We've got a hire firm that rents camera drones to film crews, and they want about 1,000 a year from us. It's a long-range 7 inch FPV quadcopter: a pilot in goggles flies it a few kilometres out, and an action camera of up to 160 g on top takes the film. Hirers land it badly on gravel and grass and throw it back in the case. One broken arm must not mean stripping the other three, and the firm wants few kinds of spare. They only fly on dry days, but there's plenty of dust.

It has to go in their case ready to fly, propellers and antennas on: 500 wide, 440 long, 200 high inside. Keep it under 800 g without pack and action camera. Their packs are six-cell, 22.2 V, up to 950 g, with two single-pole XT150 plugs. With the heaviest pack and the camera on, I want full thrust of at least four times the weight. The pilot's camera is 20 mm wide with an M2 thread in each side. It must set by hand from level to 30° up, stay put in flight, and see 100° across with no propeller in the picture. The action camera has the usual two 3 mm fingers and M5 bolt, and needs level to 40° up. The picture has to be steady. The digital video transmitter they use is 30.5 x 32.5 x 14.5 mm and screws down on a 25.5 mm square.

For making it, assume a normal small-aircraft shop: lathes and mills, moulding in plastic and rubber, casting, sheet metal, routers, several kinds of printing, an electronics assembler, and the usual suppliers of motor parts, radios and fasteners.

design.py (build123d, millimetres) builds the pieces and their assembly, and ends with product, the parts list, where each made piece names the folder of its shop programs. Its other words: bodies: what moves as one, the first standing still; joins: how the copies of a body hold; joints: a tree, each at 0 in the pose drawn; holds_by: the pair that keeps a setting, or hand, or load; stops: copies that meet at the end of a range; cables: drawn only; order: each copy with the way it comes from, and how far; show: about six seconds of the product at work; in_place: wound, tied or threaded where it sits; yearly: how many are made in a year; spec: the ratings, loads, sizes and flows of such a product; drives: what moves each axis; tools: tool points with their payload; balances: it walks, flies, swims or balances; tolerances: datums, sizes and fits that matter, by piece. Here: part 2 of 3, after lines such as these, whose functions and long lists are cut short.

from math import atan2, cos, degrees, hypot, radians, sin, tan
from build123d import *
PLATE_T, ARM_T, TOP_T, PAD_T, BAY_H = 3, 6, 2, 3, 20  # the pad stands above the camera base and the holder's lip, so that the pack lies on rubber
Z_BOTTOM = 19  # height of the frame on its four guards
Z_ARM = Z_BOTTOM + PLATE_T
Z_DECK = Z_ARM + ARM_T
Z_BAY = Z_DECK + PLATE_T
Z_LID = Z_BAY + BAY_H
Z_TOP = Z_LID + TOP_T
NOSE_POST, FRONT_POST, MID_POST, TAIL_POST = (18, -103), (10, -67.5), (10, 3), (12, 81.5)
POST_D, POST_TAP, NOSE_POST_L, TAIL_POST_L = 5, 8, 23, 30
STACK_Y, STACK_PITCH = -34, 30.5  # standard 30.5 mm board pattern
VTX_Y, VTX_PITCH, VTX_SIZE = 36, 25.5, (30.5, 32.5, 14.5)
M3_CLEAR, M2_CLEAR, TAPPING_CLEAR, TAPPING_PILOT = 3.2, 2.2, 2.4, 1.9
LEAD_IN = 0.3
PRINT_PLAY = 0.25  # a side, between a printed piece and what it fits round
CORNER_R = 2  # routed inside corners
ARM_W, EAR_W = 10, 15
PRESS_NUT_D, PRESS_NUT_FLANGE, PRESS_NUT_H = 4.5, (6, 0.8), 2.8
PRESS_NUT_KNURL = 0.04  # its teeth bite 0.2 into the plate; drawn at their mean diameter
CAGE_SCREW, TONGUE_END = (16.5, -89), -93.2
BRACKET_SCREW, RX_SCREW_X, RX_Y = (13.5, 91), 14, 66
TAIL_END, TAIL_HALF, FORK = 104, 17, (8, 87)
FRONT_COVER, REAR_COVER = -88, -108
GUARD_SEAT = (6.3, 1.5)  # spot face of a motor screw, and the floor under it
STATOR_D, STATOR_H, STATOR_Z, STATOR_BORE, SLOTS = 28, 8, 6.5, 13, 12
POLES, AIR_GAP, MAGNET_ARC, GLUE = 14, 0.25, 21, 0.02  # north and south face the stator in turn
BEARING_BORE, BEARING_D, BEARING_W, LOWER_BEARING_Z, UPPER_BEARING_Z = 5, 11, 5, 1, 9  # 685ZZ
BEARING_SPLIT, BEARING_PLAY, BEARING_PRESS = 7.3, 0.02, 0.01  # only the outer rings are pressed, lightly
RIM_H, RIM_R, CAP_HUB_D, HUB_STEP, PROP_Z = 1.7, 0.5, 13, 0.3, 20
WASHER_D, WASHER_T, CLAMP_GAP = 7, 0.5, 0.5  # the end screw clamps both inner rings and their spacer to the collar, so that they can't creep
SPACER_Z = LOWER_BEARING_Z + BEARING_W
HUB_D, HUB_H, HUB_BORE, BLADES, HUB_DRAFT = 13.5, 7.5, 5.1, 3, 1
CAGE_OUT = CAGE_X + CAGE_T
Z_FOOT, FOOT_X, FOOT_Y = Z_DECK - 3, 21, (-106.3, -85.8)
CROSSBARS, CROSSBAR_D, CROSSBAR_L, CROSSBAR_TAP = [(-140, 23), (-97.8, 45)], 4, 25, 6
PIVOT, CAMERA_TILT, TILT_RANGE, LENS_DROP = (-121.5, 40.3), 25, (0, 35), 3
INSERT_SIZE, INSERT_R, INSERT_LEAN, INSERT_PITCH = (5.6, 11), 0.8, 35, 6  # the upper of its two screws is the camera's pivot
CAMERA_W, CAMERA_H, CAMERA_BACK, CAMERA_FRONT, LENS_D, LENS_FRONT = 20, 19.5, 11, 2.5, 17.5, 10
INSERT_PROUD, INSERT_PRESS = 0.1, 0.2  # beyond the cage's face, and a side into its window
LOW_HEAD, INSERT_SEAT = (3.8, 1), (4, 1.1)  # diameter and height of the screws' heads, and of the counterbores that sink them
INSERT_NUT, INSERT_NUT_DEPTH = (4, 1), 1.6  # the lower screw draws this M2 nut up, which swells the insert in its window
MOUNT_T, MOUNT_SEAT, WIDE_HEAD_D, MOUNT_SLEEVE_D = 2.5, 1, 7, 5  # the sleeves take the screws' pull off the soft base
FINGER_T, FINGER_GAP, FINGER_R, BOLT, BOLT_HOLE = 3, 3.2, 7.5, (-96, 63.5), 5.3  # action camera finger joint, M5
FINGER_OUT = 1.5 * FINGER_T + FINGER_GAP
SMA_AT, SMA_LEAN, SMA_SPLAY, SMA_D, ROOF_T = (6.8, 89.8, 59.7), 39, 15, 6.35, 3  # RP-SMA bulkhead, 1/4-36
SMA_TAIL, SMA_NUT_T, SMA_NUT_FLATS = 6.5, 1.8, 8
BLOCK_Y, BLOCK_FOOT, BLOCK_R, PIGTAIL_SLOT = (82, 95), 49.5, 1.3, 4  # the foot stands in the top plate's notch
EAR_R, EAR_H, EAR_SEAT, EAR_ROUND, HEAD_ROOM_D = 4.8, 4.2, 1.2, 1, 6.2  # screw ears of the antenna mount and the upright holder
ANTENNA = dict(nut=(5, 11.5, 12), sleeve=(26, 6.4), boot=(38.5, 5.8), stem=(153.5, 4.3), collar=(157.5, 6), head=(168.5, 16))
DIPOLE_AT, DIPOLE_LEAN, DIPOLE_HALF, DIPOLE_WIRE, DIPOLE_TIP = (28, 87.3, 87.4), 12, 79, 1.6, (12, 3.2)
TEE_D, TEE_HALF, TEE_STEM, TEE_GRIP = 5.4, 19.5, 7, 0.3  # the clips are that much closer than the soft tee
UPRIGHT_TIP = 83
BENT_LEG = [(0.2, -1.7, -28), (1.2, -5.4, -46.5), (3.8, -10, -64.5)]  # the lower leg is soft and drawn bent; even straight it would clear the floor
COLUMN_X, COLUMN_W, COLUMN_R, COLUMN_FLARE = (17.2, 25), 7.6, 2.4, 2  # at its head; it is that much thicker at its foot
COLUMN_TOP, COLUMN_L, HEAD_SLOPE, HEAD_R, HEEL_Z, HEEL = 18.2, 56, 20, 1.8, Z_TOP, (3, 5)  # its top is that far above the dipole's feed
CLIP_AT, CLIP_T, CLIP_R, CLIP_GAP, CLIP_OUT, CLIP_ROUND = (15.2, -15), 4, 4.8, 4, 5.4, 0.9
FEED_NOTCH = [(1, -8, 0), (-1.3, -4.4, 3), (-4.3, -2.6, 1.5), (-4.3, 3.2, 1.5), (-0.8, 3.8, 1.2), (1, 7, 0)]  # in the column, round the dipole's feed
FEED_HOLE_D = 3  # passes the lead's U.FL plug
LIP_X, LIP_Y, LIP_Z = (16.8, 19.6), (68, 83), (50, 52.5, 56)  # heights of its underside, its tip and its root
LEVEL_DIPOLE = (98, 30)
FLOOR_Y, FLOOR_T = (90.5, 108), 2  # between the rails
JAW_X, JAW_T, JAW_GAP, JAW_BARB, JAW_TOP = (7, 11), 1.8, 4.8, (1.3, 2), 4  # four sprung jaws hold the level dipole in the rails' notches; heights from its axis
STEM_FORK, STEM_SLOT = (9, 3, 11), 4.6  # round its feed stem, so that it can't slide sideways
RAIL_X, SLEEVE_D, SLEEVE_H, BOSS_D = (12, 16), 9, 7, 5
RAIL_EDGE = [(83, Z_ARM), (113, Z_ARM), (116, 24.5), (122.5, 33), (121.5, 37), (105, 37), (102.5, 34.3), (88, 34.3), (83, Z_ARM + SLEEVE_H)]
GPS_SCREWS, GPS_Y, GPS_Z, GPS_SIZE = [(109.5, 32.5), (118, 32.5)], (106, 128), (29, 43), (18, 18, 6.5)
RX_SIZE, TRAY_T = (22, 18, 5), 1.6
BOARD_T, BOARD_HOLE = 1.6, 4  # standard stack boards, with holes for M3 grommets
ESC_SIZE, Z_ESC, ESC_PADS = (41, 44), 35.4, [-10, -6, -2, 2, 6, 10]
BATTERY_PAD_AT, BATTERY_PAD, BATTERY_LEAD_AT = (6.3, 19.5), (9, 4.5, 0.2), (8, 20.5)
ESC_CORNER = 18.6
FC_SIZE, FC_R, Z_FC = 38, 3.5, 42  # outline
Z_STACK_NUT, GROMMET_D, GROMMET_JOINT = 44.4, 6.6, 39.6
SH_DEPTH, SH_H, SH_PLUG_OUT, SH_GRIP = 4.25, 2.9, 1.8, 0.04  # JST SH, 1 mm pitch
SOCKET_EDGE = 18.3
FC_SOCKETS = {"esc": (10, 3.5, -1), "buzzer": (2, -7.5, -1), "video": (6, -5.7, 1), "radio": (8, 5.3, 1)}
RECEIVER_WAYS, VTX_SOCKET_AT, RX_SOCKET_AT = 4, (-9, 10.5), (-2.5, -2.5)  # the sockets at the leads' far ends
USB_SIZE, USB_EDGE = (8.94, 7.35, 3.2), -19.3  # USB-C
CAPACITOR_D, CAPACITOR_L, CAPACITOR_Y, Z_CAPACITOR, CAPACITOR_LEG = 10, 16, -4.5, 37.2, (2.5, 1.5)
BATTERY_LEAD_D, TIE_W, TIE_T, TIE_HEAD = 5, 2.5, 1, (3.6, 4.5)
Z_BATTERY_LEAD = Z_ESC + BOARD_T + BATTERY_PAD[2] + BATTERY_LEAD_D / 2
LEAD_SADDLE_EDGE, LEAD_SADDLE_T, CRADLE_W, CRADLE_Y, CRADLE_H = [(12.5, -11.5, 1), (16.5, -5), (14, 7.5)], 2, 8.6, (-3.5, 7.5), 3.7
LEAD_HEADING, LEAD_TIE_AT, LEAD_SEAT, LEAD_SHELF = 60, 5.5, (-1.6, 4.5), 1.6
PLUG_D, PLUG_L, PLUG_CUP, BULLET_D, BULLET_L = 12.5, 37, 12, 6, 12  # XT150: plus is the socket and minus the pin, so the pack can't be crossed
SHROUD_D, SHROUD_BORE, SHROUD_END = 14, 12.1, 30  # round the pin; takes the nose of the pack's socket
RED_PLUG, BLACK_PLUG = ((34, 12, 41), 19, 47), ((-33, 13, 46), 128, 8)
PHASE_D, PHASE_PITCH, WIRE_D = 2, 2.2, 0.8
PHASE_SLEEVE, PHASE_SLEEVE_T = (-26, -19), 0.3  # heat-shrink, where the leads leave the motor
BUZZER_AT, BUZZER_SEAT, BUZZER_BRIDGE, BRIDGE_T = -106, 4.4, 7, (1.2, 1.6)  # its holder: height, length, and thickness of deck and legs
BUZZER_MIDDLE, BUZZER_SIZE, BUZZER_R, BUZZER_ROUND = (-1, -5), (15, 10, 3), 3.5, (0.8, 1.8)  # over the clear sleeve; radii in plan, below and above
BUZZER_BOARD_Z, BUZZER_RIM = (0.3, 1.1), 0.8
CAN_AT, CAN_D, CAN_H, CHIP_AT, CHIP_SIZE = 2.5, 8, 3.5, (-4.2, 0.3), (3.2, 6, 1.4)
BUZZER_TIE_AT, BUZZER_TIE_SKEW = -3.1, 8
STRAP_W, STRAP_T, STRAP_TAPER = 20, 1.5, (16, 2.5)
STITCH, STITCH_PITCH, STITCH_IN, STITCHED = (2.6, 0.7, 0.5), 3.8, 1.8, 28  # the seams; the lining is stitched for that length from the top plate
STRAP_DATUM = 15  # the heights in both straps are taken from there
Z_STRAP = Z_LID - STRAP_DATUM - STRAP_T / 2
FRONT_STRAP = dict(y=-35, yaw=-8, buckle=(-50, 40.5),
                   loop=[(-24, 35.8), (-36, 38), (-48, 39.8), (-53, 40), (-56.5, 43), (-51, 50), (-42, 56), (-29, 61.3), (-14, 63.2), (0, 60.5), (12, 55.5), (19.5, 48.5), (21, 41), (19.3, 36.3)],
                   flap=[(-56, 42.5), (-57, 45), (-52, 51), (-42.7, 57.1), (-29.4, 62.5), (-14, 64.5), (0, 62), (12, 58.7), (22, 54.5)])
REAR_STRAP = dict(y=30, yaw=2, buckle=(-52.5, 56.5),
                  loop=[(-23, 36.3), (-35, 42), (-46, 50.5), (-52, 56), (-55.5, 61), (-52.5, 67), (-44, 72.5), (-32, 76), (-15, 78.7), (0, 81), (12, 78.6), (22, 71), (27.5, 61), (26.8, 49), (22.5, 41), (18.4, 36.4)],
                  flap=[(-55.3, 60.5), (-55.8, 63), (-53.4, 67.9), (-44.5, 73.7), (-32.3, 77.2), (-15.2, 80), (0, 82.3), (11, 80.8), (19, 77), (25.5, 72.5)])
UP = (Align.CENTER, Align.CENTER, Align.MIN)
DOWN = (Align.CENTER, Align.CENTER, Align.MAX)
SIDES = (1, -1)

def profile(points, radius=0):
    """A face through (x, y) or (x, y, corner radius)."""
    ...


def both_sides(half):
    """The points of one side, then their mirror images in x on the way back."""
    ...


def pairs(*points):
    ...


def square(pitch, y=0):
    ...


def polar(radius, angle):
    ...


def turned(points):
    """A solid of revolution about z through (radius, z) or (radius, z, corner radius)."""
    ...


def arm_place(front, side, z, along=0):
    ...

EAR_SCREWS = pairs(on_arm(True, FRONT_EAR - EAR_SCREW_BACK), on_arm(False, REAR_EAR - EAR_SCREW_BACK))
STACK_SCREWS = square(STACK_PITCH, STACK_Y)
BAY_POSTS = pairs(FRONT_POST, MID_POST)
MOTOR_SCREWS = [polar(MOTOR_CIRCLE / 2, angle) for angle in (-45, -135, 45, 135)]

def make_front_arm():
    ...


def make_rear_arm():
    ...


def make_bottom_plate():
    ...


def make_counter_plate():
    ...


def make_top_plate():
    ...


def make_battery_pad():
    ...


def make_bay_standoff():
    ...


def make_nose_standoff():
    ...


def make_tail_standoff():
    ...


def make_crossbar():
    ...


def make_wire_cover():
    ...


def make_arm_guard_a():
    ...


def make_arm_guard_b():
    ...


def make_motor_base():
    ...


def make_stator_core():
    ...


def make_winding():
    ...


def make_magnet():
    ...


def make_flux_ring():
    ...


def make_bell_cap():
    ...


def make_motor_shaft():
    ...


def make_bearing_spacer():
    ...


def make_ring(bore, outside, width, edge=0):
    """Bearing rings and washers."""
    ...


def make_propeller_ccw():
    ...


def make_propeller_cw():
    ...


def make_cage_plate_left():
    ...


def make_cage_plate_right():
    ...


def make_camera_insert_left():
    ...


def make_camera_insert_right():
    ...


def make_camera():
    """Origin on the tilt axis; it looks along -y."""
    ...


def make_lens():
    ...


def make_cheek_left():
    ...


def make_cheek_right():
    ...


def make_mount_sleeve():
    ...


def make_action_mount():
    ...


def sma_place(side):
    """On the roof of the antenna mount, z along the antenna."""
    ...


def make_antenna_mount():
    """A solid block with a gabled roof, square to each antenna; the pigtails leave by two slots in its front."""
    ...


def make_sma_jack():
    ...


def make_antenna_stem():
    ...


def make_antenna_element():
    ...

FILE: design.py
def make_antenna_cap():
    low, (high, d) = ANTENNA["collar"][0], ANTENNA["head"]
    with BuildPart() as cap:
        add(turned([(2, low), (d / 2 - 0.8, low), (d / 2, low + 0.8), (d / 2, high - 1.2), (d / 2 + 0.5, high - 1.2), (d / 2 + 0.5, high), (0, high),
                    (0, high - 1), (d / 2 - 0.8, high - 1), (d / 2 - 0.8, low + 0.8), (2, low + 0.8)]))
    return cap.part


def make_dipole(upper, bent=None):
    """A 900 MHz T dipole along z, its feed toward -x."""
    tip_l, tip_d = DIPOLE_TIP
    with BuildPart() as dipole:
        add(turned([(0, -TEE_HALF), (TEE_D / 2 - 1, -TEE_HALF), (TEE_D / 2, 1.5 - TEE_HALF), (TEE_D / 2, -6), (TEE_D / 2 + 1, -3), (TEE_D / 2 + 1, 3), (TEE_D / 2, 6),
                    (TEE_D / 2, TEE_HALF - 1.5), (TEE_D / 2 - 1, TEE_HALF), (0, TEE_HALF)]))
        Cone(3.4, 2, TEE_STEM, align=UP, rotation=(0, -90, 0))
        for way, bend in ((1, None), (-1, bent)):
            with BuildLine() as leg:
                if bend:
                    Spline((0, 0, way * (TEE_HALF - 1)), *bend, tangents=((0, 0, way), Vector(bend[-1]) - Vector(bend[-2])))
                else:
                    Line((0, 0, way * (TEE_HALF - 1)), (0, 0, way * (upper - tip_l)))
            with BuildSketch(Plane(leg.line @ 0, z_dir=leg.line % 0)):
                Circle(DIPOLE_WIRE / 2)
            sweep(path=leg.line)
            with Locations(Plane(leg.line @ 1, z_dir=leg.line % 1).location):
                add(turned([(0, -0.5), (tip_d / 2 - 0.5, -0.5), (tip_d / 2, 0.3), (tip_d / 2, tip_l - 1.4), (tip_d / 2 - 0.4, tip_l - 0.4), (0.5, tip_l), (0, tip_l)]))
    return dipole.part


def make_level_dipole():
    return make_dipole(DIPOLE_HALF)


def make_upright_dipole():
    return make_dipole(UPRIGHT_TIP, BENT_LEG)


UPRIGHT = Pos(DIPOLE_AT) * Rot(-DIPOLE_LEAN, 0, 0)


def make_dipole_clip():
    """Two fingers that close round the tee, which stands on z; their flared mouth looks along +x."""
    root, gap = sum(COLUMN_X) / 2 - DIPOLE_AT[0], CLIP_GAP / 2
    finger = [(root, COLUMN_W / 2 - 0.8, 2), (0.5, CLIP_R + 0.5, CLIP_R), (CLIP_OUT, gap + 2.2, 1.2)]
    mouth = [(0, gap), (CLIP_OUT - 2, gap), (CLIP_OUT, TEE_D / 2 + 0.1)]
    with BuildPart() as clip:
        extrude(profile([(x, -y, r) for x, y, r in finger] + finger[::-1]), amount=CLIP_T / 2, both=True)
        fillet(clip.edges().filter_by(Axis.Z, reverse=True), CLIP_ROUND)
        with BuildSketch():
            Circle((TEE_D - TEE_GRIP) / 2)
            add(profile([(x, -y) for x, y in mouth] + mouth[::-1]))
        extrude(amount=CLIP_T, both=True, mode=Mode.SUBTRACT)
    return clip.part


def make_upright_holder():
    inner, outer = (x - DIPOLE_AT[0] for x in COLUMN_X)
    ear_z, heel_x = Z_TOP + EAR_SEAT, COLUMN_X[1] + 0.5
    with BuildPart() as lip:  # along the top plate's edge, so that the holder can't turn on its screw
        with BuildSketch(Plane.YZ.offset(LIP_X[0])):
            add(profile([(LIP_Y[0], LIP_Z[0]), (LIP_Y[1], LIP_Z[0]), (LIP_Y[1], LIP_Z[2]), (LIP_Y[0], LIP_Z[1])], EAR_ROUND))
        extrude(amount=LIP_X[1] - LIP_X[0])
        fillet(lip.faces().sort_by(Axis.X)[-1].edges(), CLIP_ROUND)
    with BuildPart() as ear:
        with BuildSketch(Plane.XY.offset(ear_z)):
            with Locations(TAIL_POST):
                Circle(EAR_R)
            with Locations((LIP_X[1], TAIL_POST[1])):
                Circle(COLUMN_W / 2)
            make_hull()
        extrude(amount=EAR_H - EAR_SEAT)
        fillet(ear.edges().group_by(Axis.Z)[-1], EAR_ROUND)
        split(bisect_by=Plane.XZ.offset(PRINT_PLAY - BLOCK_Y[0]))  # it ends at the antenna mount's block
    with BuildPart() as holder:
        for z, flare in ((COLUMN_TOP - COLUMN_L, COLUMN_FLARE), (COLUMN_TOP + 1, 0)):
            with BuildSketch(Plane(UPRIGHT).offset(z)):
                with Locations((outer, 0)):
                    RectangleRounded(outer - inner + flare, COLUMN_W, COLUMN_R, align=(Align.MAX, Align.CENTER))
        loft()
        split(bisect_by=Plane(UPRIGHT * Pos(outer, 0, COLUMN_TOP) * Rot(0, -HEAD_SLOPE, 0)), keep=Keep.BOTTOM)
        fillet(holder.faces().sort_by(Axis.Z)[-1].edges(), HEAD_R)
        with BuildSketch(Plane.XZ):  # its foot steps over the top plate, and its heel runs in under the outer face
            add(profile([(0, ear_z), (LIP_X[0], ear_z), (LIP_X[0], HEEL_Z), (heel_x - HEEL[0], HEEL_Z, 2), (heel_x, HEEL_Z + HEEL[1]), (heel_x, HEEL_Z + COLUMN_L), (0, HEEL_Z + COLUMN_L)]))
        extrude(amount=-TAIL_END, mode=Mode.INTERSECT)
        with BuildSketch(Plane(UPRIGHT * Rot(90, 0, 0))):
            add(profile([(outer + u, v, r) for u, v, r in FEED_NOTCH[::-1]]))
        extrude(amount=COLUMN_W, both=True, mode=Mode.SUBTRACT)
        with Locations(*[UPRIGHT * Pos(0, 0, z) for z in CLIP_AT]):
            add(make_dipole_clip())
        add([lip.part, ear.part])
        with Locations((*TAIL_POST, ear_z)):
            Cylinder(HEAD_ROOM_D / 2 - PRINT_PLAY, EAR_SEAT, align=UP)
        with Locations(UPRIGHT * Rot(0, -90, 0)):
            Cylinder(FEED_HOLE_D / 2, COLUMN_FLARE - inner, align=UP, mode=Mode.SUBTRACT)
        with Locations((*TAIL_POST, Z_TOP + EAR_H)):
            CounterBoreHole(M3_CLEAR / 2 + 0.1, HEAD_ROOM_D / 2, EAR_H - 2 * EAR_SEAT, EAR_H)
    return holder.part


def make_tail_bracket():
    (y, z), grip, fork_top = LEVEL_DIPOLE, (TEE_D - TEE_GRIP) / 2, Z_ARM + STEM_FORK[2]
    jaw = [(grip, Z_ARM - z), (grip + JAW_T, Z_ARM - z), (grip + JAW_T, JAW_TOP), (grip + 0.4, JAW_TOP), (JAW_GAP / 2, JAW_BARB[1]), (JAW_GAP / 2, JAW_BARB[0]), (grip, JAW_BARB[0] - 0.4)]
    with BuildPart() as bracket:
        with BuildSketch(Plane.YZ.offset(RAIL_X[0])):
            Polygon(*RAIL_EDGE, align=None)
            with Locations((y, z + TEE_D / 2)):
                SlotCenterToCenter(TEE_D, TEE_D, rotation=90, mode=Mode.SUBTRACT)
            with Locations(*GPS_SCREWS):
                Circle(TAPPING_CLEAR / 2, mode=Mode.SUBTRACT)
        extrude(amount=RAIL_X[1] - RAIL_X[0])
        with Locations((*TAIL_POST, Z_ARM)):
            Cylinder(SLEEVE_D / 2, SLEEVE_H, align=UP)
            Cylinder(POST_D / 2 + PRINT_PLAY, 20, align=UP, mode=Mode.SUBTRACT)
        with Locations((*BRACKET_SCREW, Z_ARM)):
            Cylinder(BOSS_D / 2, 8, align=UP)
        with BuildSketch(Plane.YZ.offset(JAW_X[0])):
            for side in SIDES:
                Polygon(*[(y + side * u, z + v) for u, v in jaw[::side]], align=None)
        extrude(amount=JAW_X[1] - JAW_X[0])
        mirror(about=Plane.YZ)
        with Locations((0, FLOOR_Y[0], Z_ARM)):
            Box(2 * RAIL_X[0], FLOOR_Y[1] - FLOOR_Y[0], FLOOR_T, align=(Align.CENTER, Align.MIN, Align.MIN))
            Box(*STEM_FORK, align=(Align.CENTER, Align.MIN, Align.MIN))
        with BuildSketch(Plane.XZ.offset(-FLOOR_Y[0])):
            with Locations((0, z + STEM_SLOT / 2)):
                SlotCenterToCenter(STEM_SLOT, STEM_SLOT, rotation=90)
            Polygon(*both_sides([(STEM_SLOT / 2, fork_top - 1), (STEM_SLOT / 2 + 0.7, fork_top)]), align=None)
        extrude(amount=-STEM_FORK[1], mode=Mode.SUBTRACT)
        with Locations(*pairs((*BRACKET_SCREW, Z_ARM))):
            Cylinder(TAPPING_PILOT / 2, 7.5, align=UP, mode=Mode.SUBTRACT)
    return bracket.part


def make_gps_holder():
    middle = sum(GPS_Y) / 2
    with BuildPart() as holder:
        with BuildSketch(Plane.YZ):
            add(profile([(GPS_Y[0], GPS_Z[0], 0), (GPS_Y[1] - 6, GPS_Z[0], 0), (GPS_Y[1], GPS_Z[0] + 6), (GPS_Y[1], GPS_Z[1]), (GPS_Y[0], GPS_Z[1])], 0.8))
        extrude(amount=RAIL_X[0], both=True)
        with Locations((0, middle, GPS_Z[1])):
            Box(GPS_SIZE[0] + 2 * PRINT_PLAY, GPS_SIZE[1] + 2 * PRINT_PLAY, GPS_SIZE[2], align=DOWN, mode=Mode.SUBTRACT)
            Box(5, 6, 20, align=DOWN, mode=Mode.SUBTRACT)  # to push the receiver out
        with Locations((0, GPS_Y[0], GPS_Z[1])):  # way for the plug
            Box(RECEIVER_WAYS + 2.4, 6, GPS_SIZE[2], align=DOWN, mode=Mode.SUBTRACT)
        with BuildSketch(Plane.YZ):
            with Locations(*GPS_SCREWS):
                Circle(TAPPING_PILOT / 2)
        extrude(amount=RAIL_X[0], both=True, mode=Mode.SUBTRACT)
    return holder.part


def make_receiver_holder():
    with BuildPart() as tray:
        with BuildSketch():
            RectangleRounded(2 * TAIL_HALF, RX_SIZE[1] + 2.9, 2)
        extrude(amount=TRAY_T + 3.4)
        with Locations(*pairs((RX_SCREW_X, 0))):
            Cylinder(BOSS_D / 2, 7, align=UP)
        with Locations((0, 0, TRAY_T)):
            Box(RX_SIZE[0] + 2 * PRINT_PLAY, RX_SIZE[1] + 2 * PRINT_PLAY, 10, align=UP, mode=Mode.SUBTRACT)
        with Locations(*pairs((RX_SCREW_X, 0))):
            Cylinder(TAPPING_PILOT / 2, 10, align=UP, mode=Mode.SUBTRACT)
    return tray.part


def make_buzzer_holder():
    """Bridges the motor leads on the right front ear; its deck juts out behind, under the buzzer."""
    deck, leg = BRIDGE_T
    with BuildPart() as saddle:
        Box(BUZZER_BRIDGE, EAR_W, BUZZER_SEAT, align=UP)
        Box(BUZZER_BRIDGE, EAR_W - 2 * leg, BUZZER_SEAT - deck, align=UP, mode=Mode.SUBTRACT)
        with BuildSketch(Plane.XY.offset(BUZZER_SEAT)):
            with Locations(BUZZER_MIDDLE):
                RectangleRounded(BUZZER_SIZE[0] - BUZZER_R, BUZZER_SIZE[1], BUZZER_R / 2)
        extrude(amount=-deck)
    return saddle.part


def lead_tie_place(side):
    """On a battery lead where it is tied down; y along the lead."""
    x, y = polar(LEAD_TIE_AT, LEAD_HEADING)
    return Pos(side * (BATTERY_LEAD_AT[0] + x), STACK_Y + BATTERY_LEAD_AT[1] + y, Z_BATTERY_LEAD) * Rot(0, 0, side * (LEAD_HEADING - 90))


def make_lead_saddle():
    r, (front, back) = BATTERY_LEAD_D / 2, LEAD_SEAT
    with BuildPart() as saddle:
        with BuildSketch(Plane.XY.offset(Z_BAY)):
            add(profile(both_sides(LEAD_SADDLE_EDGE), CORNER_R))
            with Locations(*pairs(MID_POST)):
                Circle(POST_D / 2 + PRINT_PLAY, mode=Mode.SUBTRACT)
        extrude(amount=LEAD_SADDLE_T)
        with Locations((0, CRADLE_Y[0], Z_BAY)):
            Box(CRADLE_W, CRADLE_Y[1] - CRADLE_Y[0], CRADLE_H, align=(Align.CENTER, Align.MIN, Align.MIN))
        with Locations((0, CAPACITOR_Y, Z_CAPACITOR)):
            Cylinder(CAPACITOR_D / 2 + GLUE, CAPACITOR_L, align=UP, rotation=(-90, 0, 0), mode=Mode.SUBTRACT)
        for side in SIDES:
            with Locations(lead_tie_place(side) * Pos(0, front, -r / 2)):  # a trough for the lead, on a shelf that its tie goes round
                Box(2 * r, back - front, Z_BATTERY_LEAD - r / 2 - Z_BAY - LEAD_SADDLE_T, align=(Align.CENTER, Align.MIN, Align.MAX))
            with Locations(lead_tie_place(side)):
                Cylinder(r, 3 * back, rotation=(90, 0, 0), mode=Mode.SUBTRACT)
            with Locations(lead_tie_place(side) * Pos(0, 0, -r - LEAD_SHELF)):
                Box(2 * r, -2 * front, Z_BATTERY_LEAD - r - LEAD_SHELF - Z_BAY - LEAD_SADDLE_T, align=DOWN, mode=Mode.SUBTRACT)
    return saddle.part


# ================================================================ electrics
def make_flight_controller():
    with BuildPart() as board:
        with BuildSketch():
            RectangleRounded(FC_SIZE, FC_SIZE, FC_R)
            with Locations(*square(STACK_PITCH)):
                Circle(BOARD_HOLE / 2, mode=Mode.SUBTRACT)
        extrude(amount=BOARD_T)
    return board.part


def make_speed_controller():
    with BuildPart() as esc:
        with BuildSketch():
            quarter = [(11.5, ESC_SIZE[1] / 2, 1), (12.5, ESC_CORNER), (ESC_CORNER, ESC_CORNER, 3), (ESC_CORNER, 13), (ESC_SIZE[0] / 2, 12, 0.5)]
            add(profile(both_sides([*quarter, *[(x, -y, *r) for x, y, *r in reversed(quarter)]])))
            with Locations(*square(STACK_PITCH)):
                Circle(BOARD_HOLE / 2, mode=Mode.SUBTRACT)
        extrude(amount=BOARD_T)
        for z, align in ((BOARD_T, UP), (0, DOWN)):  # 24 transistors, four drivers and four processors
            with Locations(*pairs(*[(14.2, y, z) for y in ESC_PADS])):
                Box(5, 3.4, 0.9, align=align)
            with Locations(*[(x, y, z) for x, y in square(11)]):
                Box(4.5, 4.5, 0.9, align=align)
        with Locations((0, 14, BOARD_T)):  # shunt
            Box(6.4, 3.2, 0.8, align=UP)
    return esc.part


def make_solder_pads():
    """The six phase pads of one side."""
    with BuildPart() as pads:
        with Locations(*[(0, y, 0) for y in ESC_PADS]):
            Box(3.4, 3, 1.3, align=UP)
        fillet(pads.edges().group_by(Axis.Z)[-1], 0.9)
        Box(0.4, ESC_PADS[-1] - ESC_PADS[0], 0.1, align=UP)
    return pads.part


def make_battery_terminal():
    with BuildPart() as pad:
        Box(*BATTERY_PAD, align=UP)
    return pad.part


def make_grommet(low, board, high):
    """Soft mount of one board, from height low to high, its waist at the board's height."""
    r, waist, a, b, top = GROMMET_D / 2, BOARD_HOLE / 2, board - low, board - low + BOARD_T, high - low
    with BuildPart() as grommet:
        add(turned([(1.5, 0), (r - 0.4, 0), (r, 0.4), (r, a), (waist, a), (waist, b), (r, b), (r, top - 0.4), (r - 0.4, top), (1.5, top)]))
    return grommet.part


def sh_mouth(ways):
    """Origin at the middle of the socket's lower edge; the mouth looks along +y."""
    with BuildPart() as mouth:
        with Locations((0, 0, 0.5)):
            Box(ways + 0.8, 3, 2, align=(Align.CENTER, Align.MAX, Align.MIN))
    return mouth.part


def make_sh_socket(ways):
    with BuildPart() as socket:
        Box(ways + 2, SH_DEPTH, SH_H, align=(Align.CENTER, Align.MAX, Align.MIN))
        add(sh_mouth(ways), mode=Mode.SUBTRACT)
    return socket.part


def make_sh_plug(ways):
    with BuildPart() as plug:
        with Locations((0, 0, 0.5)):
            Box(ways + 0.8 + SH_GRIP, 3, 2, align=(Align.CENTER, Align.MAX, Align.MIN))
        with Locations((0, 0, 0.2)):
            Box(ways + 1.6, SH_PLUG_OUT, 2.6, align=(Align.CENTER, Align.MIN, Align.MIN))
    return plug.part


def make_usb_socket():
    """The mouth looks along -x."""
    with BuildPart() as usb:
        with BuildSketch(Plane.YZ):
            with Locations((0, USB_SIZE[2] / 2)):
                RectangleRounded(USB_SIZE[0], USB_SIZE[2], 1.2)
        extrude(amount=USB_SIZE[1])
        with BuildSketch(Plane.YZ):
            with Locations((0, USB_SIZE[2] / 2)):
                RectangleRounded(8.34, 2.56, 1.1)
                Rectangle(6.7, 0.7, mode=Mode.SUBTRACT)
        extrude(amount=6.2, mode=Mode.SUBTRACT)
    return usb.part


def make_capacitor():
    """Along +y; its legs are cut short, and two soft leads go on to the speed controller."""
    r = CAPACITOR_D / 2
    with BuildPart() as capacitor:
        with Locations(Rot(-90, 0, 0)):
            add(turned([(0, 0), (r - 0.4, 0), (r, 0.4), (r, 1.5), (r - 0.4, 2.2), (r, 2.9), (r, CAPACITOR_L - 0.4), (r - 0.4, CAPACITOR_L), (0, CAPACITOR_L)]))
        with Locations(*pairs((CAPACITOR_LEG[0], 0, 0))):
            Cylinder(0.3, CAPACITOR_LEG[1], align=UP, rotation=(90, 0, 0))
    return capacitor.part

def make_battery_plug(male):
    """XT150 housing along z, the lead enters at z = 0."""
    r = PLUG_D / 2
    ribs = [p for k in range(3) for p in ((r - 0.6 + 0.2 * k, 7.5 + 2.2 * k), (r - 0.6 + 0.2 * k, 8.9 + 2.2 * k), (r - 1 + 0.2 * k, 9.1 + 2.2 * k), (r - 1 + 0.2 * k, 9.5 + 2.2 * k))]
    shroud = [(SHROUD_D / 2, 17.5), (SHROUD_D / 2, SHROUD_END), (SHROUD_BORE / 2 + LEAD_IN, SHROUD_END), (SHROUD_BORE / 2, SHROUD_END - LEAD_IN),
              (SHROUD_BORE / 2, SHROUD_END - BULLET_L), (4, SHROUD_END - BULLET_L)]
    nose = [(r - 0.3, 17.3), (r - 0.3, PLUG_L - 0.4), (r - 0.7, PLUG_L), (4, PLUG_L)]
    with BuildPart() as plug:
        add(turned([(2.6, 0), (4, 0), (r - 1, 7), *ribs, (r, 14.2), (r, 17), *(shroud if male else nose), (4, PLUG_CUP), (2.6, PLUG_CUP)]))
        with PolarLocations(5.1, 10):
            Box(1.6, 0.8, 6, align=UP, mode=Mode.SUBTRACT)
    return plug.part


def make_bullet_socket():
    with BuildPart() as bullet:
        add(turned([(0, PLUG_CUP), (4, PLUG_CUP), (4, PLUG_L - 1), (BULLET_D / 2, PLUG_L - 1), (BULLET_D / 2, PLUG_L - 1 - BULLET_L), (0, PLUG_L - 1 - BULLET_L)]))
    return bullet.part


def make_bullet_pin():
    root, tip = SHROUD_END - BULLET_L, SHROUD_END - 1
    with BuildPart() as bullet:
        add(turned([(0, PLUG_CUP), (4, PLUG_CUP), (4, root), (BULLET_D / 2, root), (BULLET_D / 2, tip, 1), (0, tip)]))
        with Locations((0, 0, tip), Location((0, 0, tip), (0, 0, 90))):  # slit, so that it springs
            Box(BULLET_D + 1, 0.6, BULLET_L - 3, align=DOWN, mode=Mode.SUBTRACT)
    return bullet.part


VTX_SOCKET = Pos(VTX_SOCKET_AT[0], -VTX_SIZE[1] / 2, VTX_SOCKET_AT[1]) * Rot(0, 0, 180)
RX_SOCKET = Pos(*RX_SOCKET_AT, RX_SIZE[2]) * Rot(90, 0, 0)
GPS_SOCKET = Pos(0, -GPS_SIZE[1] / 2, 0.5) * Rot(0, 0, 180)


def make_transmitter():
    w, l, h = VTX_SIZE
    with BuildPart() as unit:
        with BuildSketch():
            RectangleRounded(w, l, 2.5)
        extrude(amount=h)
        chamfer(unit.edges().group_by(Axis.Z)[-1], 0.8)
        with Locations(*[(x, 0, h) for x in range(-9, 10, 3)]):  # cooling grooves
            Box(1.2, 24, 0.6, align=DOWN, mode=Mode.SUBTRACT)
        with BuildSketch(Plane.YZ.offset(w / 2)):
            with Locations((0, h / 2)):
                RectangleRounded(26, 9.5, 2)
        extrude(amount=-0.5, mode=Mode.SUBTRACT)
        with BuildSketch(Plane.YZ.offset(w / 2)):  # USB-C and card slot
            with Locations((2, 5.5)):
                SlotOverall(9, 3.2)
            with Locations((1, 9.5)):
                Rectangle(12, 1.2)
        extrude(amount=-6, mode=Mode.SUBTRACT)
        with Locations(*square(VTX_PITCH)):
            Cylinder(0.8, 4, align=UP, mode=Mode.SUBTRACT)
        add(VTX_SOCKET * sh_mouth(FC_SOCKETS["video"][0]), mode=Mode.SUBTRACT)
    return unit.part


def make_receiver():
    with BuildPart() as receiver:
        Box(*RX_SIZE, align=UP)
        fillet(receiver.edges().group_by(Axis.Z)[-1], 1.2)
        add(RX_SOCKET * sh_mouth(RECEIVER_WAYS), mode=Mode.SUBTRACT)
    return receiver.part


def make_gps():
    with BuildPart() as gps:
        Box(*GPS_SIZE[:2], GPS_SIZE[2] - 2.5, align=UP)
        with BuildSketch(Plane.XY.offset(GPS_SIZE[2] - 2.5)):  # ceramic patch
            RectangleRounded(15, 15, 1.5)
        extrude(amount=2.3)
        add(GPS_SOCKET * sh_mouth(RECEIVER_WAYS), mode=Mode.SUBTRACT)
    return gps.part


def make_buzzer():
    """The board, with a tongue for its two leads at the inner end."""
    length, width, _ = BUZZER_SIZE
    with BuildPart() as board:
        with BuildSketch(Plane.XY.offset(BUZZER_BOARD_Z[0])):
            RectangleRounded(length - 2 * BUZZER_RIM, width - 2 * BUZZER_RIM, BUZZER_R - BUZZER_RIM)
            Rectangle(length / 2, 2.6, align=(Align.MAX, Align.CENTER))
        extrude(amount=BUZZER_BOARD_Z[1] - BUZZER_BOARD_Z[0])
    return board.part


def make_buzzer_can():
    with BuildPart() as can:
        with Locations((CAN_AT, 0, BUZZER_BOARD_Z[1])):
            add(turned([(0, 0), (CAN_D / 2, 0), (CAN_D / 2, CAN_H, 1), (0.8, CAN_H), (0.8, CAN_H - 1), (0, CAN_H - 1)]))
    return can.part


def make_buzzer_chip():
    with BuildPart() as chip:
        with Locations((*CHIP_AT, BUZZER_BOARD_Z[1])):
            Box(*CHIP_SIZE, align=UP)
        fillet(chip.edges().group_by(Axis.Z)[-1], 0.4)
    return chip.part


def make_buzzer_sleeve():
    """Shrunk over the board; the can stands out of it."""
    with BuildPart() as sleeve:
        with BuildSketch():
            RectangleRounded(*BUZZER_SIZE[:2], BUZZER_R)
        extrude(amount=BUZZER_SIZE[2])
        for end, radius in zip((0, -1), BUZZER_ROUND):
            fillet(sleeve.edges().group_by(Axis.Z)[end], radius)
        add([make_buzzer(), make_buzzer_can(), make_buzzer_chip()], mode=Mode.SUBTRACT)
    return sleeve.part


def make_cable_tie():
    """Round the ear, the holder and the buzzer; it lies askew, beside the can."""
    low, top = Z_BOTTOM - Z_BAY, BUZZER_SEAT + BUZZER_SIZE[2]
    front, back = (BUZZER_MIDDLE[1] + side * BUZZER_SIZE[1] / 2 for side in SIDES)
    inside = profile([(-EAR_W / 2, low), (EAR_W / 2, low), (EAR_W / 2, BUZZER_SEAT), (front - 1, top, 2), (back, top, BUZZER_ROUND[1]), (back, BUZZER_SEAT - BRIDGE_T[0])])
    with BuildPart() as tie:
        with BuildSketch(Plane.YZ):
            offset(inside, amount=TIE_T)
            with Locations((EAR_W / 2, low / 2)):
                Rectangle(*TIE_HEAD, align=(Align.MIN, Align.CENTER))
            add(inside, mode=Mode.SUBTRACT)
        extrude(amount=BUZZER_SIZE[0], both=True)
        with Locations((BUZZER_TIE_AT, 0, 0)):
            Box(TIE_W, 3 * EAR_W, 3 * EAR_W, rotation=(0, 0, -BUZZER_TIE_SKEW), mode=Mode.INTERSECT)
    return tie.part


def make_lead_tie():
    """Round a battery lead, which lies along y, and its shelf."""
    r = BATTERY_LEAD_D / 2
    with BuildPart() as tie:
        with BuildSketch(Plane.XZ):
            with BuildSketch(mode=Mode.PRIVATE) as inside:
                Circle(r)
                Rectangle(2 * r, r + LEAD_SHELF, align=(Align.CENTER, Align.MAX))
            offset(inside.sketch, amount=TIE_T)
            with Locations((r + TIE_HEAD[0] / 2, -r)):
                Rectangle(*TIE_HEAD)
            add(inside.sketch, mode=Mode.SUBTRACT)
        extrude(amount=TIE_W / 2, both=True)
    return tie.part


def make_phase_sleeve():
    with BuildPart() as sleeve:
        with BuildSketch(Plane.YZ):
            with Locations((0, PHASE_D / 2 + PHASE_SLEEVE_T)):
                SlotCenterToCenter(2 * PHASE_PITCH, PHASE_D + 2 * PHASE_SLEEVE_T)
                SlotCenterToCenter(2 * PHASE_PITCH, PHASE_D, mode=Mode.SUBTRACT)
        extrude(amount=PHASE_SLEEVE[1] - PHASE_SLEEVE[0])
    return sleeve.part


def make_buckle():
    with BuildPart() as buckle:
        with BuildSketch():
            RectangleRounded(7, STRAP_W + 3.4, 2.2)
            RectangleRounded(4, STRAP_W + 0.4, 0.7, mode=Mode.SUBTRACT)
        extrude(amount=0.75, both=True)
        fillet(buckle.edges().filter_by(lambda e: abs(e.center().Z) > 0.7), 0.6)
    return buckle.part


def buckle_place(strap):
    a, b = strap["loop"][2:4]
    return Pos(strap["buckle"][0], 0, strap["buckle"][1]) * Rot(0, -degrees(atan2(a[1] - b[1], a[0] - b[0])), 0)


def stitch(path, distance, across, turn=0):
    """The place of one stitch on the upper face of a band."""
    point, way = path.position_at(distance / path.length), path.tangent_at(distance / path.length)
    normal = Vector(-way.Y, 0, way.X) * (1 if way.X > 0 else -1)
    return Plane(Vector(point.X, across, point.Y) + normal * STRAP_T / 2, x_dir=(way.X, 0, way.Y), z_dir=normal).location * Rot(0, 0, turn)


def seams(flap, lining, end):
    """Along both edges of the flap and of the lining, across the flap's end, and twice across the lining."""
    half, places = STRAP_W / 2 - STITCH_IN, []
    for k in range(int(flap.length / STITCH_PITCH) - 3):
        distance = flap.length - (k + 1) * STITCH_PITCH
        taper = max(flap.position_at(distance / flap.length).X - end + STRAP_TAPER[0], 0) * STRAP_TAPER[1] / STRAP_TAPER[0]
        places += [stitch(flap, distance, side * (half - taper)) for side in SIDES]
    places += [stitch(flap, flap.length - STITCH_IN, k * STITCH_PITCH, 90) for k in (-1, 0, 1)]
    places += [stitch(lining, STITCHED - (k + 1.2) * STITCH_PITCH, side * half) for k in range(int(STITCHED / STITCH_PITCH) - 1) for side in SIDES]
    return places + [stitch(lining, STITCHED - row, (k - 1.5) * STITCH_PITCH, 90) for row in (0, 2) for k in range(4)]


def make_strap(strap):
    """Under the top plate, up through its buckle and folded back on itself."""
    run = 16.5
    with BuildLine() as loop:
        Line((run, Z_STRAP), (-run, Z_STRAP))
        Spline((-run, Z_STRAP), *strap["loop"], (run, Z_STRAP), tangents=((-1, 0), (-1, 0)))
    with BuildLine() as flap:
        Spline(*strap["flap"])
    with BuildPart() as band:
        for path in (*flap.edges(), *loop.edges()):
            spots = [k / 40 for k in range(41)]
            edges = [[path @ t + (path % t).cross(Vector(0, 0, way * STRAP_T / 2)) for t in spots] for way in SIDES]
            with BuildSketch(Plane.XZ):
                with BuildLine():
                    for edge in edges:
                        Spline(*edge) if path.geom_type != GeomType.LINE else Line(edge[0], edge[-1])
                    Line(edges[0][0], edges[1][0])
                    Line(edges[0][-1], edges[1][-1])
                make_face()
            extrude(amount=STRAP_W / 2, both=True)
            if path in flap.edges():  # its end tapers
                end = strap["flap"][-1][0]
                with BuildSketch():
                    for side in SIDES:
                        Polygon((end - STRAP_TAPER[0], side * (STRAP_W / 2 + 0.2)), (end - 1.5, side * (STRAP_W / 2 - STRAP_TAPER[1])), (end + 1, side * 4.5), (end + 1, side * STRAP_W), align=None)
                extrude(amount=100, mode=Mode.SUBTRACT)
        with Locations(buckle_place(strap)):
            add(make_buckle(), mode=Mode.SUBTRACT)
        with Locations(*seams(flap.edge(), loop.edges().sort_by(SortBy.LENGTH)[-1], strap["flap"][-1][0])):
            Box(*STITCH, mode=Mode.SUBTRACT)
    return band.part


# ================================================================ fasteners
def make_button_screw(d, length, head=None, height=None):
    """ISO 7380, or a screw of the same kind."""
    head, height, key = head or 1.9 * d, height or 0.55 * d, {2: 1.3, 3: 2, 5: 3}[d]
    with BuildPart() as screw:
        with BuildSketch(Plane.XZ):
            with BuildLine():
                Polyline((0.38 * d, height), (0, height), (0, -length), (0.38 * d, -length), (d / 2, 0.12 * d - length), (d / 2, 0), (head / 2, 0), (head / 2, 0.15 * height))
                RadiusArc((head / 2, 0.15 * height), (0.38 * d, height), -0.6 * head)
            make_face()
        revolve(axis=Axis.Z)
        with BuildSketch(Plane.XY.offset(height)):
            RegularPolygon(key / 2, 6, major_radius=False)
        extrude(amount=-0.6 * height, mode=Mode.SUBTRACT)
    return screw.part


def make_wide_screw(d, length, flange, height):
    """A button head on a flat rim."""
    with BuildPart() as screw:
        add(make_button_screw(d, length, 0.8 * flange, height))
        Cylinder(flange / 2, 0.3 * height, align=UP)
    return screw.part


def make_cap_screw(d, length, head, key):
    with BuildPart() as screw:
        add(turned([(0, -length), (0.38 * d, -length), (d / 2, 0.12 * d - length), (d / 2, 0), (head / 2, 0), (head / 2, 0.9 * d), (head / 2 - 0.1, d), (0, d)]))
        with BuildSketch(Plane.XY.offset(d)):
            RegularPolygon(key / 2, 6, major_radius=False)
        extrude(amount=-0.55 * d, mode=Mode.SUBTRACT)
    return screw.part


def make_low_screw(length):
    """M2, with a low flat head."""
    (head, height), r = LOW_HEAD, 1
    with BuildPart() as screw:
        add(turned([(0, -length), (0.76 * r, -length), (r, 0.24 * r - length), (r, 0), (head / 2, 0), (head / 2, height, 0.3), (0, height)]))
        with BuildSketch(Plane.XY.offset(height)):
            RegularPolygon(1.3 / 2, 6, major_radius=False)
        extrude(amount=-0.8 * height, mode=Mode.SUBTRACT)
    return screw.part


def make_tapping_screw(length):
    with BuildPart() as screw:
        add(turned([(0, -length), (0.2, -length), (1.1, 1.76 - length), (1.1, 0), (2.1, 0), (2.1, 1.06), (1.4, 1.83), (0, 1.83)]))
        with Locations((0, 0, 1.83)):
            Box(2.2, 0.5, 1, align=DOWN, mode=Mode.SUBTRACT)
            Box(0.5, 2.2, 1, align=DOWN, mode=Mode.SUBTRACT)
    return screw.part


def make_nut(d, flats, height, flange=0, collar=0):
    """A hexagon nut, with a flange of that diameter and a locking collar of that height."""
    corner = flats / 2 / cos(radians(30))
    with BuildPart() as nut:
        with BuildSketch():
            RegularPolygon(corner, 6)
        extrude(amount=height)
        add(turned([(0, 0), (flats / 2, 0), (corner + 0.1, 0.4), (corner + 0.1, height - 0.4), (flats / 2, height), (0, height)]), mode=Mode.INTERSECT)
        if flange:
            add(turned([(0, 0), (flange / 2, 0), (flange / 2, 0.8), (flats / 2 - 0.1, 1.7), (0, 1.7)]))
        if collar:
            add(turned([(0, height), (flats / 2 - 0.2, height), (flats / 2 - 0.2, height + collar - 0.6), (flats / 2 - 0.8, height + collar), (0, height + collar)]))
        Cylinder(d / 2, height + collar, align=UP, mode=Mode.SUBTRACT)
    return nut.part


def make_press_nut():
    r, (flange, t) = (PRESS_NUT_D + PRESS_NUT_KNURL) / 2, PRESS_NUT_FLANGE
    with BuildPart() as nut:
        add(turned([(1.5, -PRESS_NUT_H), (r - LEAD_IN, -PRESS_NUT_H), (r, LEAD_IN - PRESS_NUT_H), (r, 0), (flange / 2, 0), (flange / 2, t), (1.5, t)]))
    return nut.part


# ================================================================ places
# name, front, side, hand, angle of the first blade
ROTORS = [("front left", True, 1, 1, -48.5), ("front right", True, -1, -1, -130.5), ("rear left", False, 1, -1, -77), ("rear right", False, -1, 1, 18)]
MOTORS = [arm_place(front, side, Z_DECK) for _, front, side, _, _ in ROTORS]
BELLS = [Pos(place.position) * Rot(0, 0, rotor[4]) for place, rotor in zip(MOTORS, ROTORS)]
FLIP = Rot(180, 0, 0)
TURNED_OVER = Pos(0, 0, Z_DECK) * Rot(0, 180, 0)
CAMERA, INSERT = (Pos(0, *PIVOT) * Rot(-angle, 0, 0) for angle in (CAMERA_TILT, INSERT_LEAN))
INSERT_SEAT_X = CAGE_OUT + INSERT_PROUD - INSERT_SEAT[1]
BUZZER_HOLDER = arm_place(True, -1, Z_BAY, BUZZER_AT)
BUZZER = BUZZER_HOLDER * Pos(*BUZZER_MIDDLE, BUZZER_SEAT)
LEVEL = Pos(0, *LEVEL_DIPOLE) * Rot(0, 90, 0) * Rot(0, 0, 90)
PLUGS = [Pos(at) * Rot(0, 0, heading) * Rot(0, 90 - rise, 0) for at, heading, rise in (RED_PLUG, BLACK_PLUG)]
STRAPS = [Pos(0, strap["y"], STRAP_DATUM) * Rot(0, 0, strap["yaw"]) for strap in (FRONT_STRAP, REAR_STRAP)]
SOCKETS = {name: Pos(x, STACK_Y + end * SOCKET_EDGE, Z_FC + BOARD_T) * Rot(0, 0, 90 - 90 * end) for name, (_, x, end) in FC_SOCKETS.items()}
ESC_SOCKET = Pos(FC_SOCKETS["esc"][1], STACK_Y - ESC_SIZE[1] / 2 + 1, Z_ESC + BOARD_T) * Rot(0, 0, 180)
PAD_X = ESC_SIZE[0] / 2 - 1.7
TRANSMITTER, RECEIVER, SATELLITE = Pos(0, VTX_Y, Z_ARM), Pos(0, RX_Y, Z_ARM + TRAY_T), Pos(0, sum(GPS_Y) / 2, GPS_Z[1] - GPS_SIZE[2])


def from_side(side, x, y, z):
    """A screw's place, its head toward that side."""
    return Pos(side * x, y, z) * Rot(0, 90 * side, 0)


if __name__ == "__main__":
    front_arm, rear_arm, cover = make_front_arm(), make_rear_arm(), make_wire_cover()
    guard_a, guard_b = make_arm_guard_a(), make_arm_guard_b()
    base, core, winding, magnet = make_motor_base(), make_stator_core(), make_winding(), make_magnet()
    ring, cap, shaft = make_flux_ring(), make_bell_cap(), make_motor_shaft()
    spacer, washer = make_bearing_spacer(), make_ring(M3_CLEAR, WASHER_D, WASHER_T)
    outer_ring, inner_ring = make_ring(BEARING_SPLIT, BEARING_D, BEARING_W, LEAD_IN), make_ring(BEARING_BORE, BEARING_SPLIT - BEARING_PLAY, BEARING_W)
    ccw, cw, prop_nut = make_propeller_ccw(), make_propeller_cw(), make_nut(5, 8, 4, 11.5, 1.4)
    bay_post, nose_post, tail_post, crossbar = make_bay_standoff(), make_nose_standoff(), make_tail_standoff(), make_crossbar()
    m3 = {length: make_button_screw(3, length) for length in (6, 8, 10, 11, 12, 16, 30)}
    wide_m3, wide_m2, mount_sleeve = make_wide_screw(3, 8, WIDE_HEAD_D, 1.6), make_button_screw(2, 6, 4.6, 1.2), make_mount_sleeve()
    camera_m2, insert_m2, insert_nut = make_low_screw(6), make_low_screw(3), make_nut(2, *INSERT_NUT)
    vtx_screw, tapping, long_tapping = make_cap_screw(1.6, 6, 3, 1.5), make_tapping_screw(9.5), make_tapping_screw(13)
    press_nut, stack_nut, sma_nut = make_press_nut(), make_nut(3, 5.5, 2.4, collar=1.6), make_nut(SMA_D, SMA_NUT_FLATS, SMA_NUT_T)
    esc_grommet, fc_grommet = make_grommet(Z_BAY + PRESS_NUT_FLANGE[1], Z_ESC, GROMMET_JOINT), make_grommet(GROMMET_JOINT, Z_FC, Z_STACK_NUT)
    jack, stem, element, radome = make_sma_jack(), make_antenna_stem(), make_antenna_element(), make_antenna_cap()
    sockets, plugs = ({ways: make(ways) for ways in (2, 4, 6, 8, 10)} for make in (make_sh_socket, make_sh_plug))
    pads, terminal, buckle, phase_sleeve, lead_tie = make_solder_pads(), make_battery_terminal(), make_buckle(), make_phase_sleeve(), make_lead_tie()
    assembly = Compound(children=[
        Pos(0, 0, Z_BOTTOM) * make_bottom_plate(),  # Bottom plate-1
        Pos(0, 0, Z_DECK) * make_counter_plate(),  # Counter plate-1
        Pos(0, 0, Z_LID) * make_top_plate(),  # Top plate-1
        *[place * front_arm for place in (Pos(0, 0, Z_ARM), TURNED_OVER)],  # Front arm
        *[place * rear_arm for place in (Pos(0, 0, Z_ARM), TURNED_OVER)],  # Rear arm
        *[Pos(x, y, Z_BAY) * press_nut for x, y in (*STACK_SCREWS, *EAR_SCREWS, *pairs(CAGE_SCREW))],  # Press nut
        *[Pos(x, y, Z_BOTTOM) * FLIP * m3[12] for x, y in EAR_SCREWS],  # Arm screw
        *[Pos(x, y, Z_BOTTOM) * FLIP * m3[30] for x, y in STACK_SCREWS],  # Stack screw
        *[Pos(x, y, Z_BOTTOM) * FLIP * m3[16] for x, y in BAY_POSTS],  # Root screw
        *[Pos(x, y, Z_BAY) * bay_post for x, y in BAY_POSTS],  # Bay standoff
        *[Pos(x, y, Z_LID - NOSE_POST_L) * nose_post for x, y in pairs(NOSE_POST)],  # Nose standoff
        *[Pos(x, y, Z_LID - TAIL_POST_L) * tail_post for x, y in pairs(TAIL_POST)],  # Tail standoff
        *[Pos(x, y, z) * FLIP * m3[8] for x, y, z in pairs((*NOSE_POST, Z_FOOT), (*TAIL_POST, Z_BOTTOM))],  # Standoff screw
        *[Pos(x, y, Z_FOOT) * FLIP * m3[8] for x, y in pairs(CAGE_SCREW)],  # Cage screw
        *[Pos(x, y, z) * m3[8] for x, y, z in (*pairs((*MID_POST, Z_TOP)), (-TAIL_POST[0], TAIL_POST[1], Z_TOP + EAR_SEAT))],  # Top screw
        Pos(*TAIL_POST, Z_TOP + 2 * EAR_SEAT) * m3[10],  # Holder screw-1
        *[Pos(x, y, Z_TOP + MOUNT_SEAT) * wide_m3 for x, y in pairs(NOSE_POST, FRONT_POST)],  # Wide head screw
        *[Pos(x, y, Z_TOP) * mount_sleeve for x, y in pairs(NOSE_POST, FRONT_POST)],  # Mount sleeve
        Pos(0, 0, Z_TOP) * make_battery_pad(),  # Battery pad-1
        STRAPS[0] * make_strap(FRONT_STRAP),  # Front strap-1
        STRAPS[0] * buckle_place(FRONT_STRAP) * buckle,  # Front buckle-1
        STRAPS[1] * make_strap(REAR_STRAP),  # Rear strap-1
        STRAPS[1] * buckle_place(REAR_STRAP) * buckle,  # Rear buckle-1
        *[arm_place(front, side, Z_DECK, FRONT_COVER if front else REAR_COVER) * cover for _, front, side, _, _ in ROTORS],  # Wire cover
        *[place * Pos(PHASE_SLEEVE[0], 0, 0) * phase_sleeve for place in MOTORS],  # Lead sleeve
        *[MOTORS[k] * Pos(0, 0, -ARM_T) * guard_a for k in (0, 3)],  # Arm guard A
        *[MOTORS[k] * Pos(0, 0, -ARM_T) * guard_b for k in (1, 2)],  # Arm guard B
        *[place * Pos(x, y, -ARM_T - GUARD_SEAT[1]) * FLIP * m3[11] for place in MOTORS for x, y in MOTOR_SCREWS],  # Motor screw
        *[place * base for place in MOTORS],  # Motor base
        *[place * Pos(0, 0, STATOR_Z) * core for place in MOTORS],  # Stator core
        *[place * Pos(0, 0, STATOR_Z) * winding for place in MOTORS],  # Stator winding
        *[place * Pos(0, 0, z) * outer_ring for place in MOTORS for z in (LOWER_BEARING_Z, UPPER_BEARING_Z)],  # Bearing outer ring
        *[place * Pos(0, 0, z) * inner_ring for place in BELLS for z in (LOWER_BEARING_Z, UPPER_BEARING_Z)],  # Bearing inner ring
        *[place * shaft for place in BELLS],  # Motor shaft
        *[place * cap for place in BELLS],  # Bell cap
        *[place * ring for place in BELLS],  # Flux ring
        *[place * Rot(0, 0, 360 / POLES * k) * Pos(0, 0, STATOR_Z) * magnet for place in BELLS for k in range(0, POLES, 2)],  # North magnet
        *[place * Rot(0, 0, 360 / POLES * k) * Pos(0, 0, STATOR_Z) * magnet for place in BELLS for k in range(1, POLES, 2)],  # South magnet
        *[place * Pos(0, 0, SPACER_Z) * spacer for place in BELLS],  # Bearing spacer
        *[place * Pos(0, 0, LOWER_BEARING_Z - WASHER_T) * washer for place in BELLS],  # Shaft washer
        *[place * Pos(0, 0, LOWER_BEARING_Z - WASHER_T) * FLIP * m3[6] for place in BELLS],  # Shaft screw
        *[place * Pos(0, 0, PROP_Z) * ccw for place, rotor in zip(BELLS, ROTORS) if rotor[3] > 0],  # Propeller CCW
        *[place * Pos(0, 0, PROP_Z) * cw for place, rotor in zip(BELLS, ROTORS) if rotor[3] < 0],  # Propeller CW
        *[place * Pos(0, 0, PROP_Z + HUB_H) * prop_nut for place in BELLS],  # Propeller nut
        Pos(0, 0, 0) * make_cage_plate_left(),  # Left cage plate-1
        Pos(0, 0, 0) * make_cage_plate_right(),  # Right cage plate-1
        *[Pos(-CROSSBAR_L / 2, y, z) * Rot(0, 90, 0) * crossbar for y, z in CROSSBARS],  # Crossbar
        *[from_side(side, CAGE_OUT, y, z) * wide_m2 for side in SIDES for y, z in CROSSBARS],  # Crossbar screw
        Pos(CAMERA_W / 2, *PIVOT) * Plane.YZ.location * make_camera_insert_left(),  # Left camera insert-1
        Pos(-CAMERA_W / 2, *PIVOT) * Plane.YZ.location * make_camera_insert_right(),  # Right camera insert-1
        CAMERA * make_camera(),  # Camera-1
        CAMERA * Pos(0, 1.5 - LENS_FRONT, -LENS_DROP) * Rot(90, 0, 0) * make_lens(),  # Camera lens-1
        *[CAMERA * from_side(side, INSERT_SEAT_X, 0, 0) * camera_m2 for side in SIDES],  # Camera screw
        *[INSERT * from_side(side, INSERT_SEAT_X, 0, -INSERT_PITCH) * insert_m2 for side in SIDES],  # Insert screw
        *[INSERT * from_side(side, CAMERA_W / 2 + INSERT_NUT_DEPTH - INSERT_NUT[1], 0, -INSERT_PITCH) * insert_nut for side in SIDES],  # Insert nut
        Pos(0, 0, 0) * make_cheek_left(),  # Left cheek-1
        Pos(0, 0, 0) * make_cheek_right(),  # Right cheek-1
        Pos(0, 0, Z_TOP) * make_action_mount(),  # Action camera base-1
        from_side(1, FINGER_OUT, *BOLT) * make_button_screw(5, 20),  # Action camera bolt-1
        from_side(-1, FINGER_OUT, *BOLT) * make_nut(5, 8, 5, 11.8),  # Action camera nut-1
        Pos(0, 0, 0) * make_antenna_mount(),  # Antenna mount-1
        *[sma_place(side) * jack for side in SIDES],  # Antenna socket
        *[sma_place(side) * Pos(0, 0, -ROOF_T - SMA_NUT_T) * Rot(0, 0, 30) * sma_nut for side in SIDES],  # Socket nut
        *[sma_place(side) * stem for side in SIDES],  # Video antenna
        *[sma_place(side) * element for side in SIDES],  # Antenna element
        *[sma_place(side) * radome for side in SIDES],  # Antenna cap
        Pos(0, 0, 0) * make_upright_holder(),  # Upright holder-1
        UPRIGHT * make_upright_dipole(),  # Upright dipole-1
        LEVEL * make_level_dipole(),  # Level dipole-1
        Pos(0, 0, 0) * make_tail_bracket(),  # Tail bracket-1
        Pos(0, 0, 0) * make_gps_holder(),  # Satellite holder-1
        SATELLITE * make_gps(),  # Satellite receiver-1
        *[from_side(side, RAIL_X[1], y, z) * long_tapping for side in SIDES for y, z in GPS_SCREWS],  # Satellite holder screw
        *[Pos(x, y, Z_BOTTOM) * FLIP * tapping for x, y in pairs(BRACKET_SCREW)],  # Bracket screw
        Pos(0, RX_Y, Z_ARM) * make_receiver_holder(),  # Receiver holder-1
        *[Pos(x, y, Z_BOTTOM) * FLIP * tapping for x, y in pairs((RX_SCREW_X, RX_Y))],  # Receiver holder screw
        RECEIVER * make_receiver(),  # Control receiver-1
        TRANSMITTER * make_transmitter(),  # Video transmitter-1
        *[Pos(x, y, Z_BOTTOM) * FLIP * vtx_screw for x, y in square(VTX_PITCH, VTX_Y)],  # Transmitter screw
        Pos(0, STACK_Y, Z_ESC) * make_speed_controller(),  # Speed controller-1
        *[Pos(side * PAD_X, STACK_Y, Z_ESC + BOARD_T) * pads for side in SIDES],  # Phase pads
        *[Pos(x, STACK_Y + y, Z_ESC + BOARD_T) * terminal for x, y in pairs(BATTERY_PAD_AT)],  # Battery terminal
        ESC_SOCKET * sockets[10],  # Speed controller socket-1
        Pos(0, 0, 0) * make_lead_saddle(),  # Lead saddle-1
        Pos(0, CAPACITOR_Y, Z_CAPACITOR) * make_capacitor(),  # Capacitor-1
        *[lead_tie_place(side) * Rot(0, 0, 90 - 90 * side) * lead_tie for side in SIDES],  # Lead tie
        *[Pos(x, y, Z_BAY + PRESS_NUT_FLANGE[1]) * esc_grommet for x, y in STACK_SCREWS],  # Lower grommet
        *[Pos(x, y, GROMMET_JOINT) * fc_grommet for x, y in STACK_SCREWS],  # Upper grommet
        *[Pos(x, y, Z_STACK_NUT) * stack_nut for x, y in STACK_SCREWS],  # Stack nut
        Pos(0, STACK_Y, Z_FC) * make_flight_controller(),  # Flight controller-1
        Pos(USB_EDGE, STACK_Y, Z_FC + BOARD_T) * make_usb_socket(),  # USB socket-1
        SOCKETS["esc"] * sockets[10],  # Harness socket-1
        SOCKETS["buzzer"] * sockets[2],  # Buzzer socket-1
        SOCKETS["video"] * sockets[6],  # Video socket-1
        SOCKETS["radio"] * sockets[8],  # Radio socket-1
        *[place * plugs[10] for place in (ESC_SOCKET, SOCKETS["esc"])],  # Harness plug
        SOCKETS["buzzer"] * plugs[2],  # Buzzer plug-1
        *[place * plugs[6] for place in (SOCKETS["video"], TRANSMITTER * VTX_SOCKET)],  # Video plug
        SOCKETS["radio"] * plugs[8],  # Radio plug-1
        *[place * plugs[4] for place in (RECEIVER * RX_SOCKET, SATELLITE * GPS_SOCKET)],  # Lead plug
        PLUGS[0] * make_battery_plug(male=False),  # Red battery plug-1
        PLUGS[0] * make_bullet_socket(),  # Red plug contact-1
        PLUGS[1] * make_battery_plug(male=True),  # Black battery plug-1
        PLUGS[1] * make_bullet_pin(),  # Black plug contact-1
        BUZZER_HOLDER * make_buzzer_holder(),  # Buzzer holder-1
        BUZZER * make_buzzer(),  # Buzzer-1
        BUZZER * make_buzzer_can(),  # Buzzer can-1
        BUZZER * make_buzzer_chip(),  # Buzzer chip-1
        BUZZER * make_buzzer_sleeve(),  # Buzzer sleeve-1
        BUZZER_HOLDER * make_cable_tie(),  # Cable tie-1
    ])


# ================================================================ wiring
def lead(d, finish, *points, start=None, end=None, first_on="frame"):
    """A cable through the points; it leaves along start and arrives along end."""
    spots = [Vector(p) for p in points]
    legs = [(b - a) for a, b in zip(spots, spots[1:])]
    ways = [Vector(start) if start else legs[0], *[a.normalized() * b.length + b.normalized() * a.length for a, b in zip(legs, legs[1:])], Vector(end) if end else legs[-1]]
    return {"d": d, "finish": finish,
            "through": [[first_on if k == 0 else "frame", [round(v, 2) for v in p], [round(v, 3) for v in w.normalized()]] for k, (p, w) in enumerate(zip(spots, ways))]}
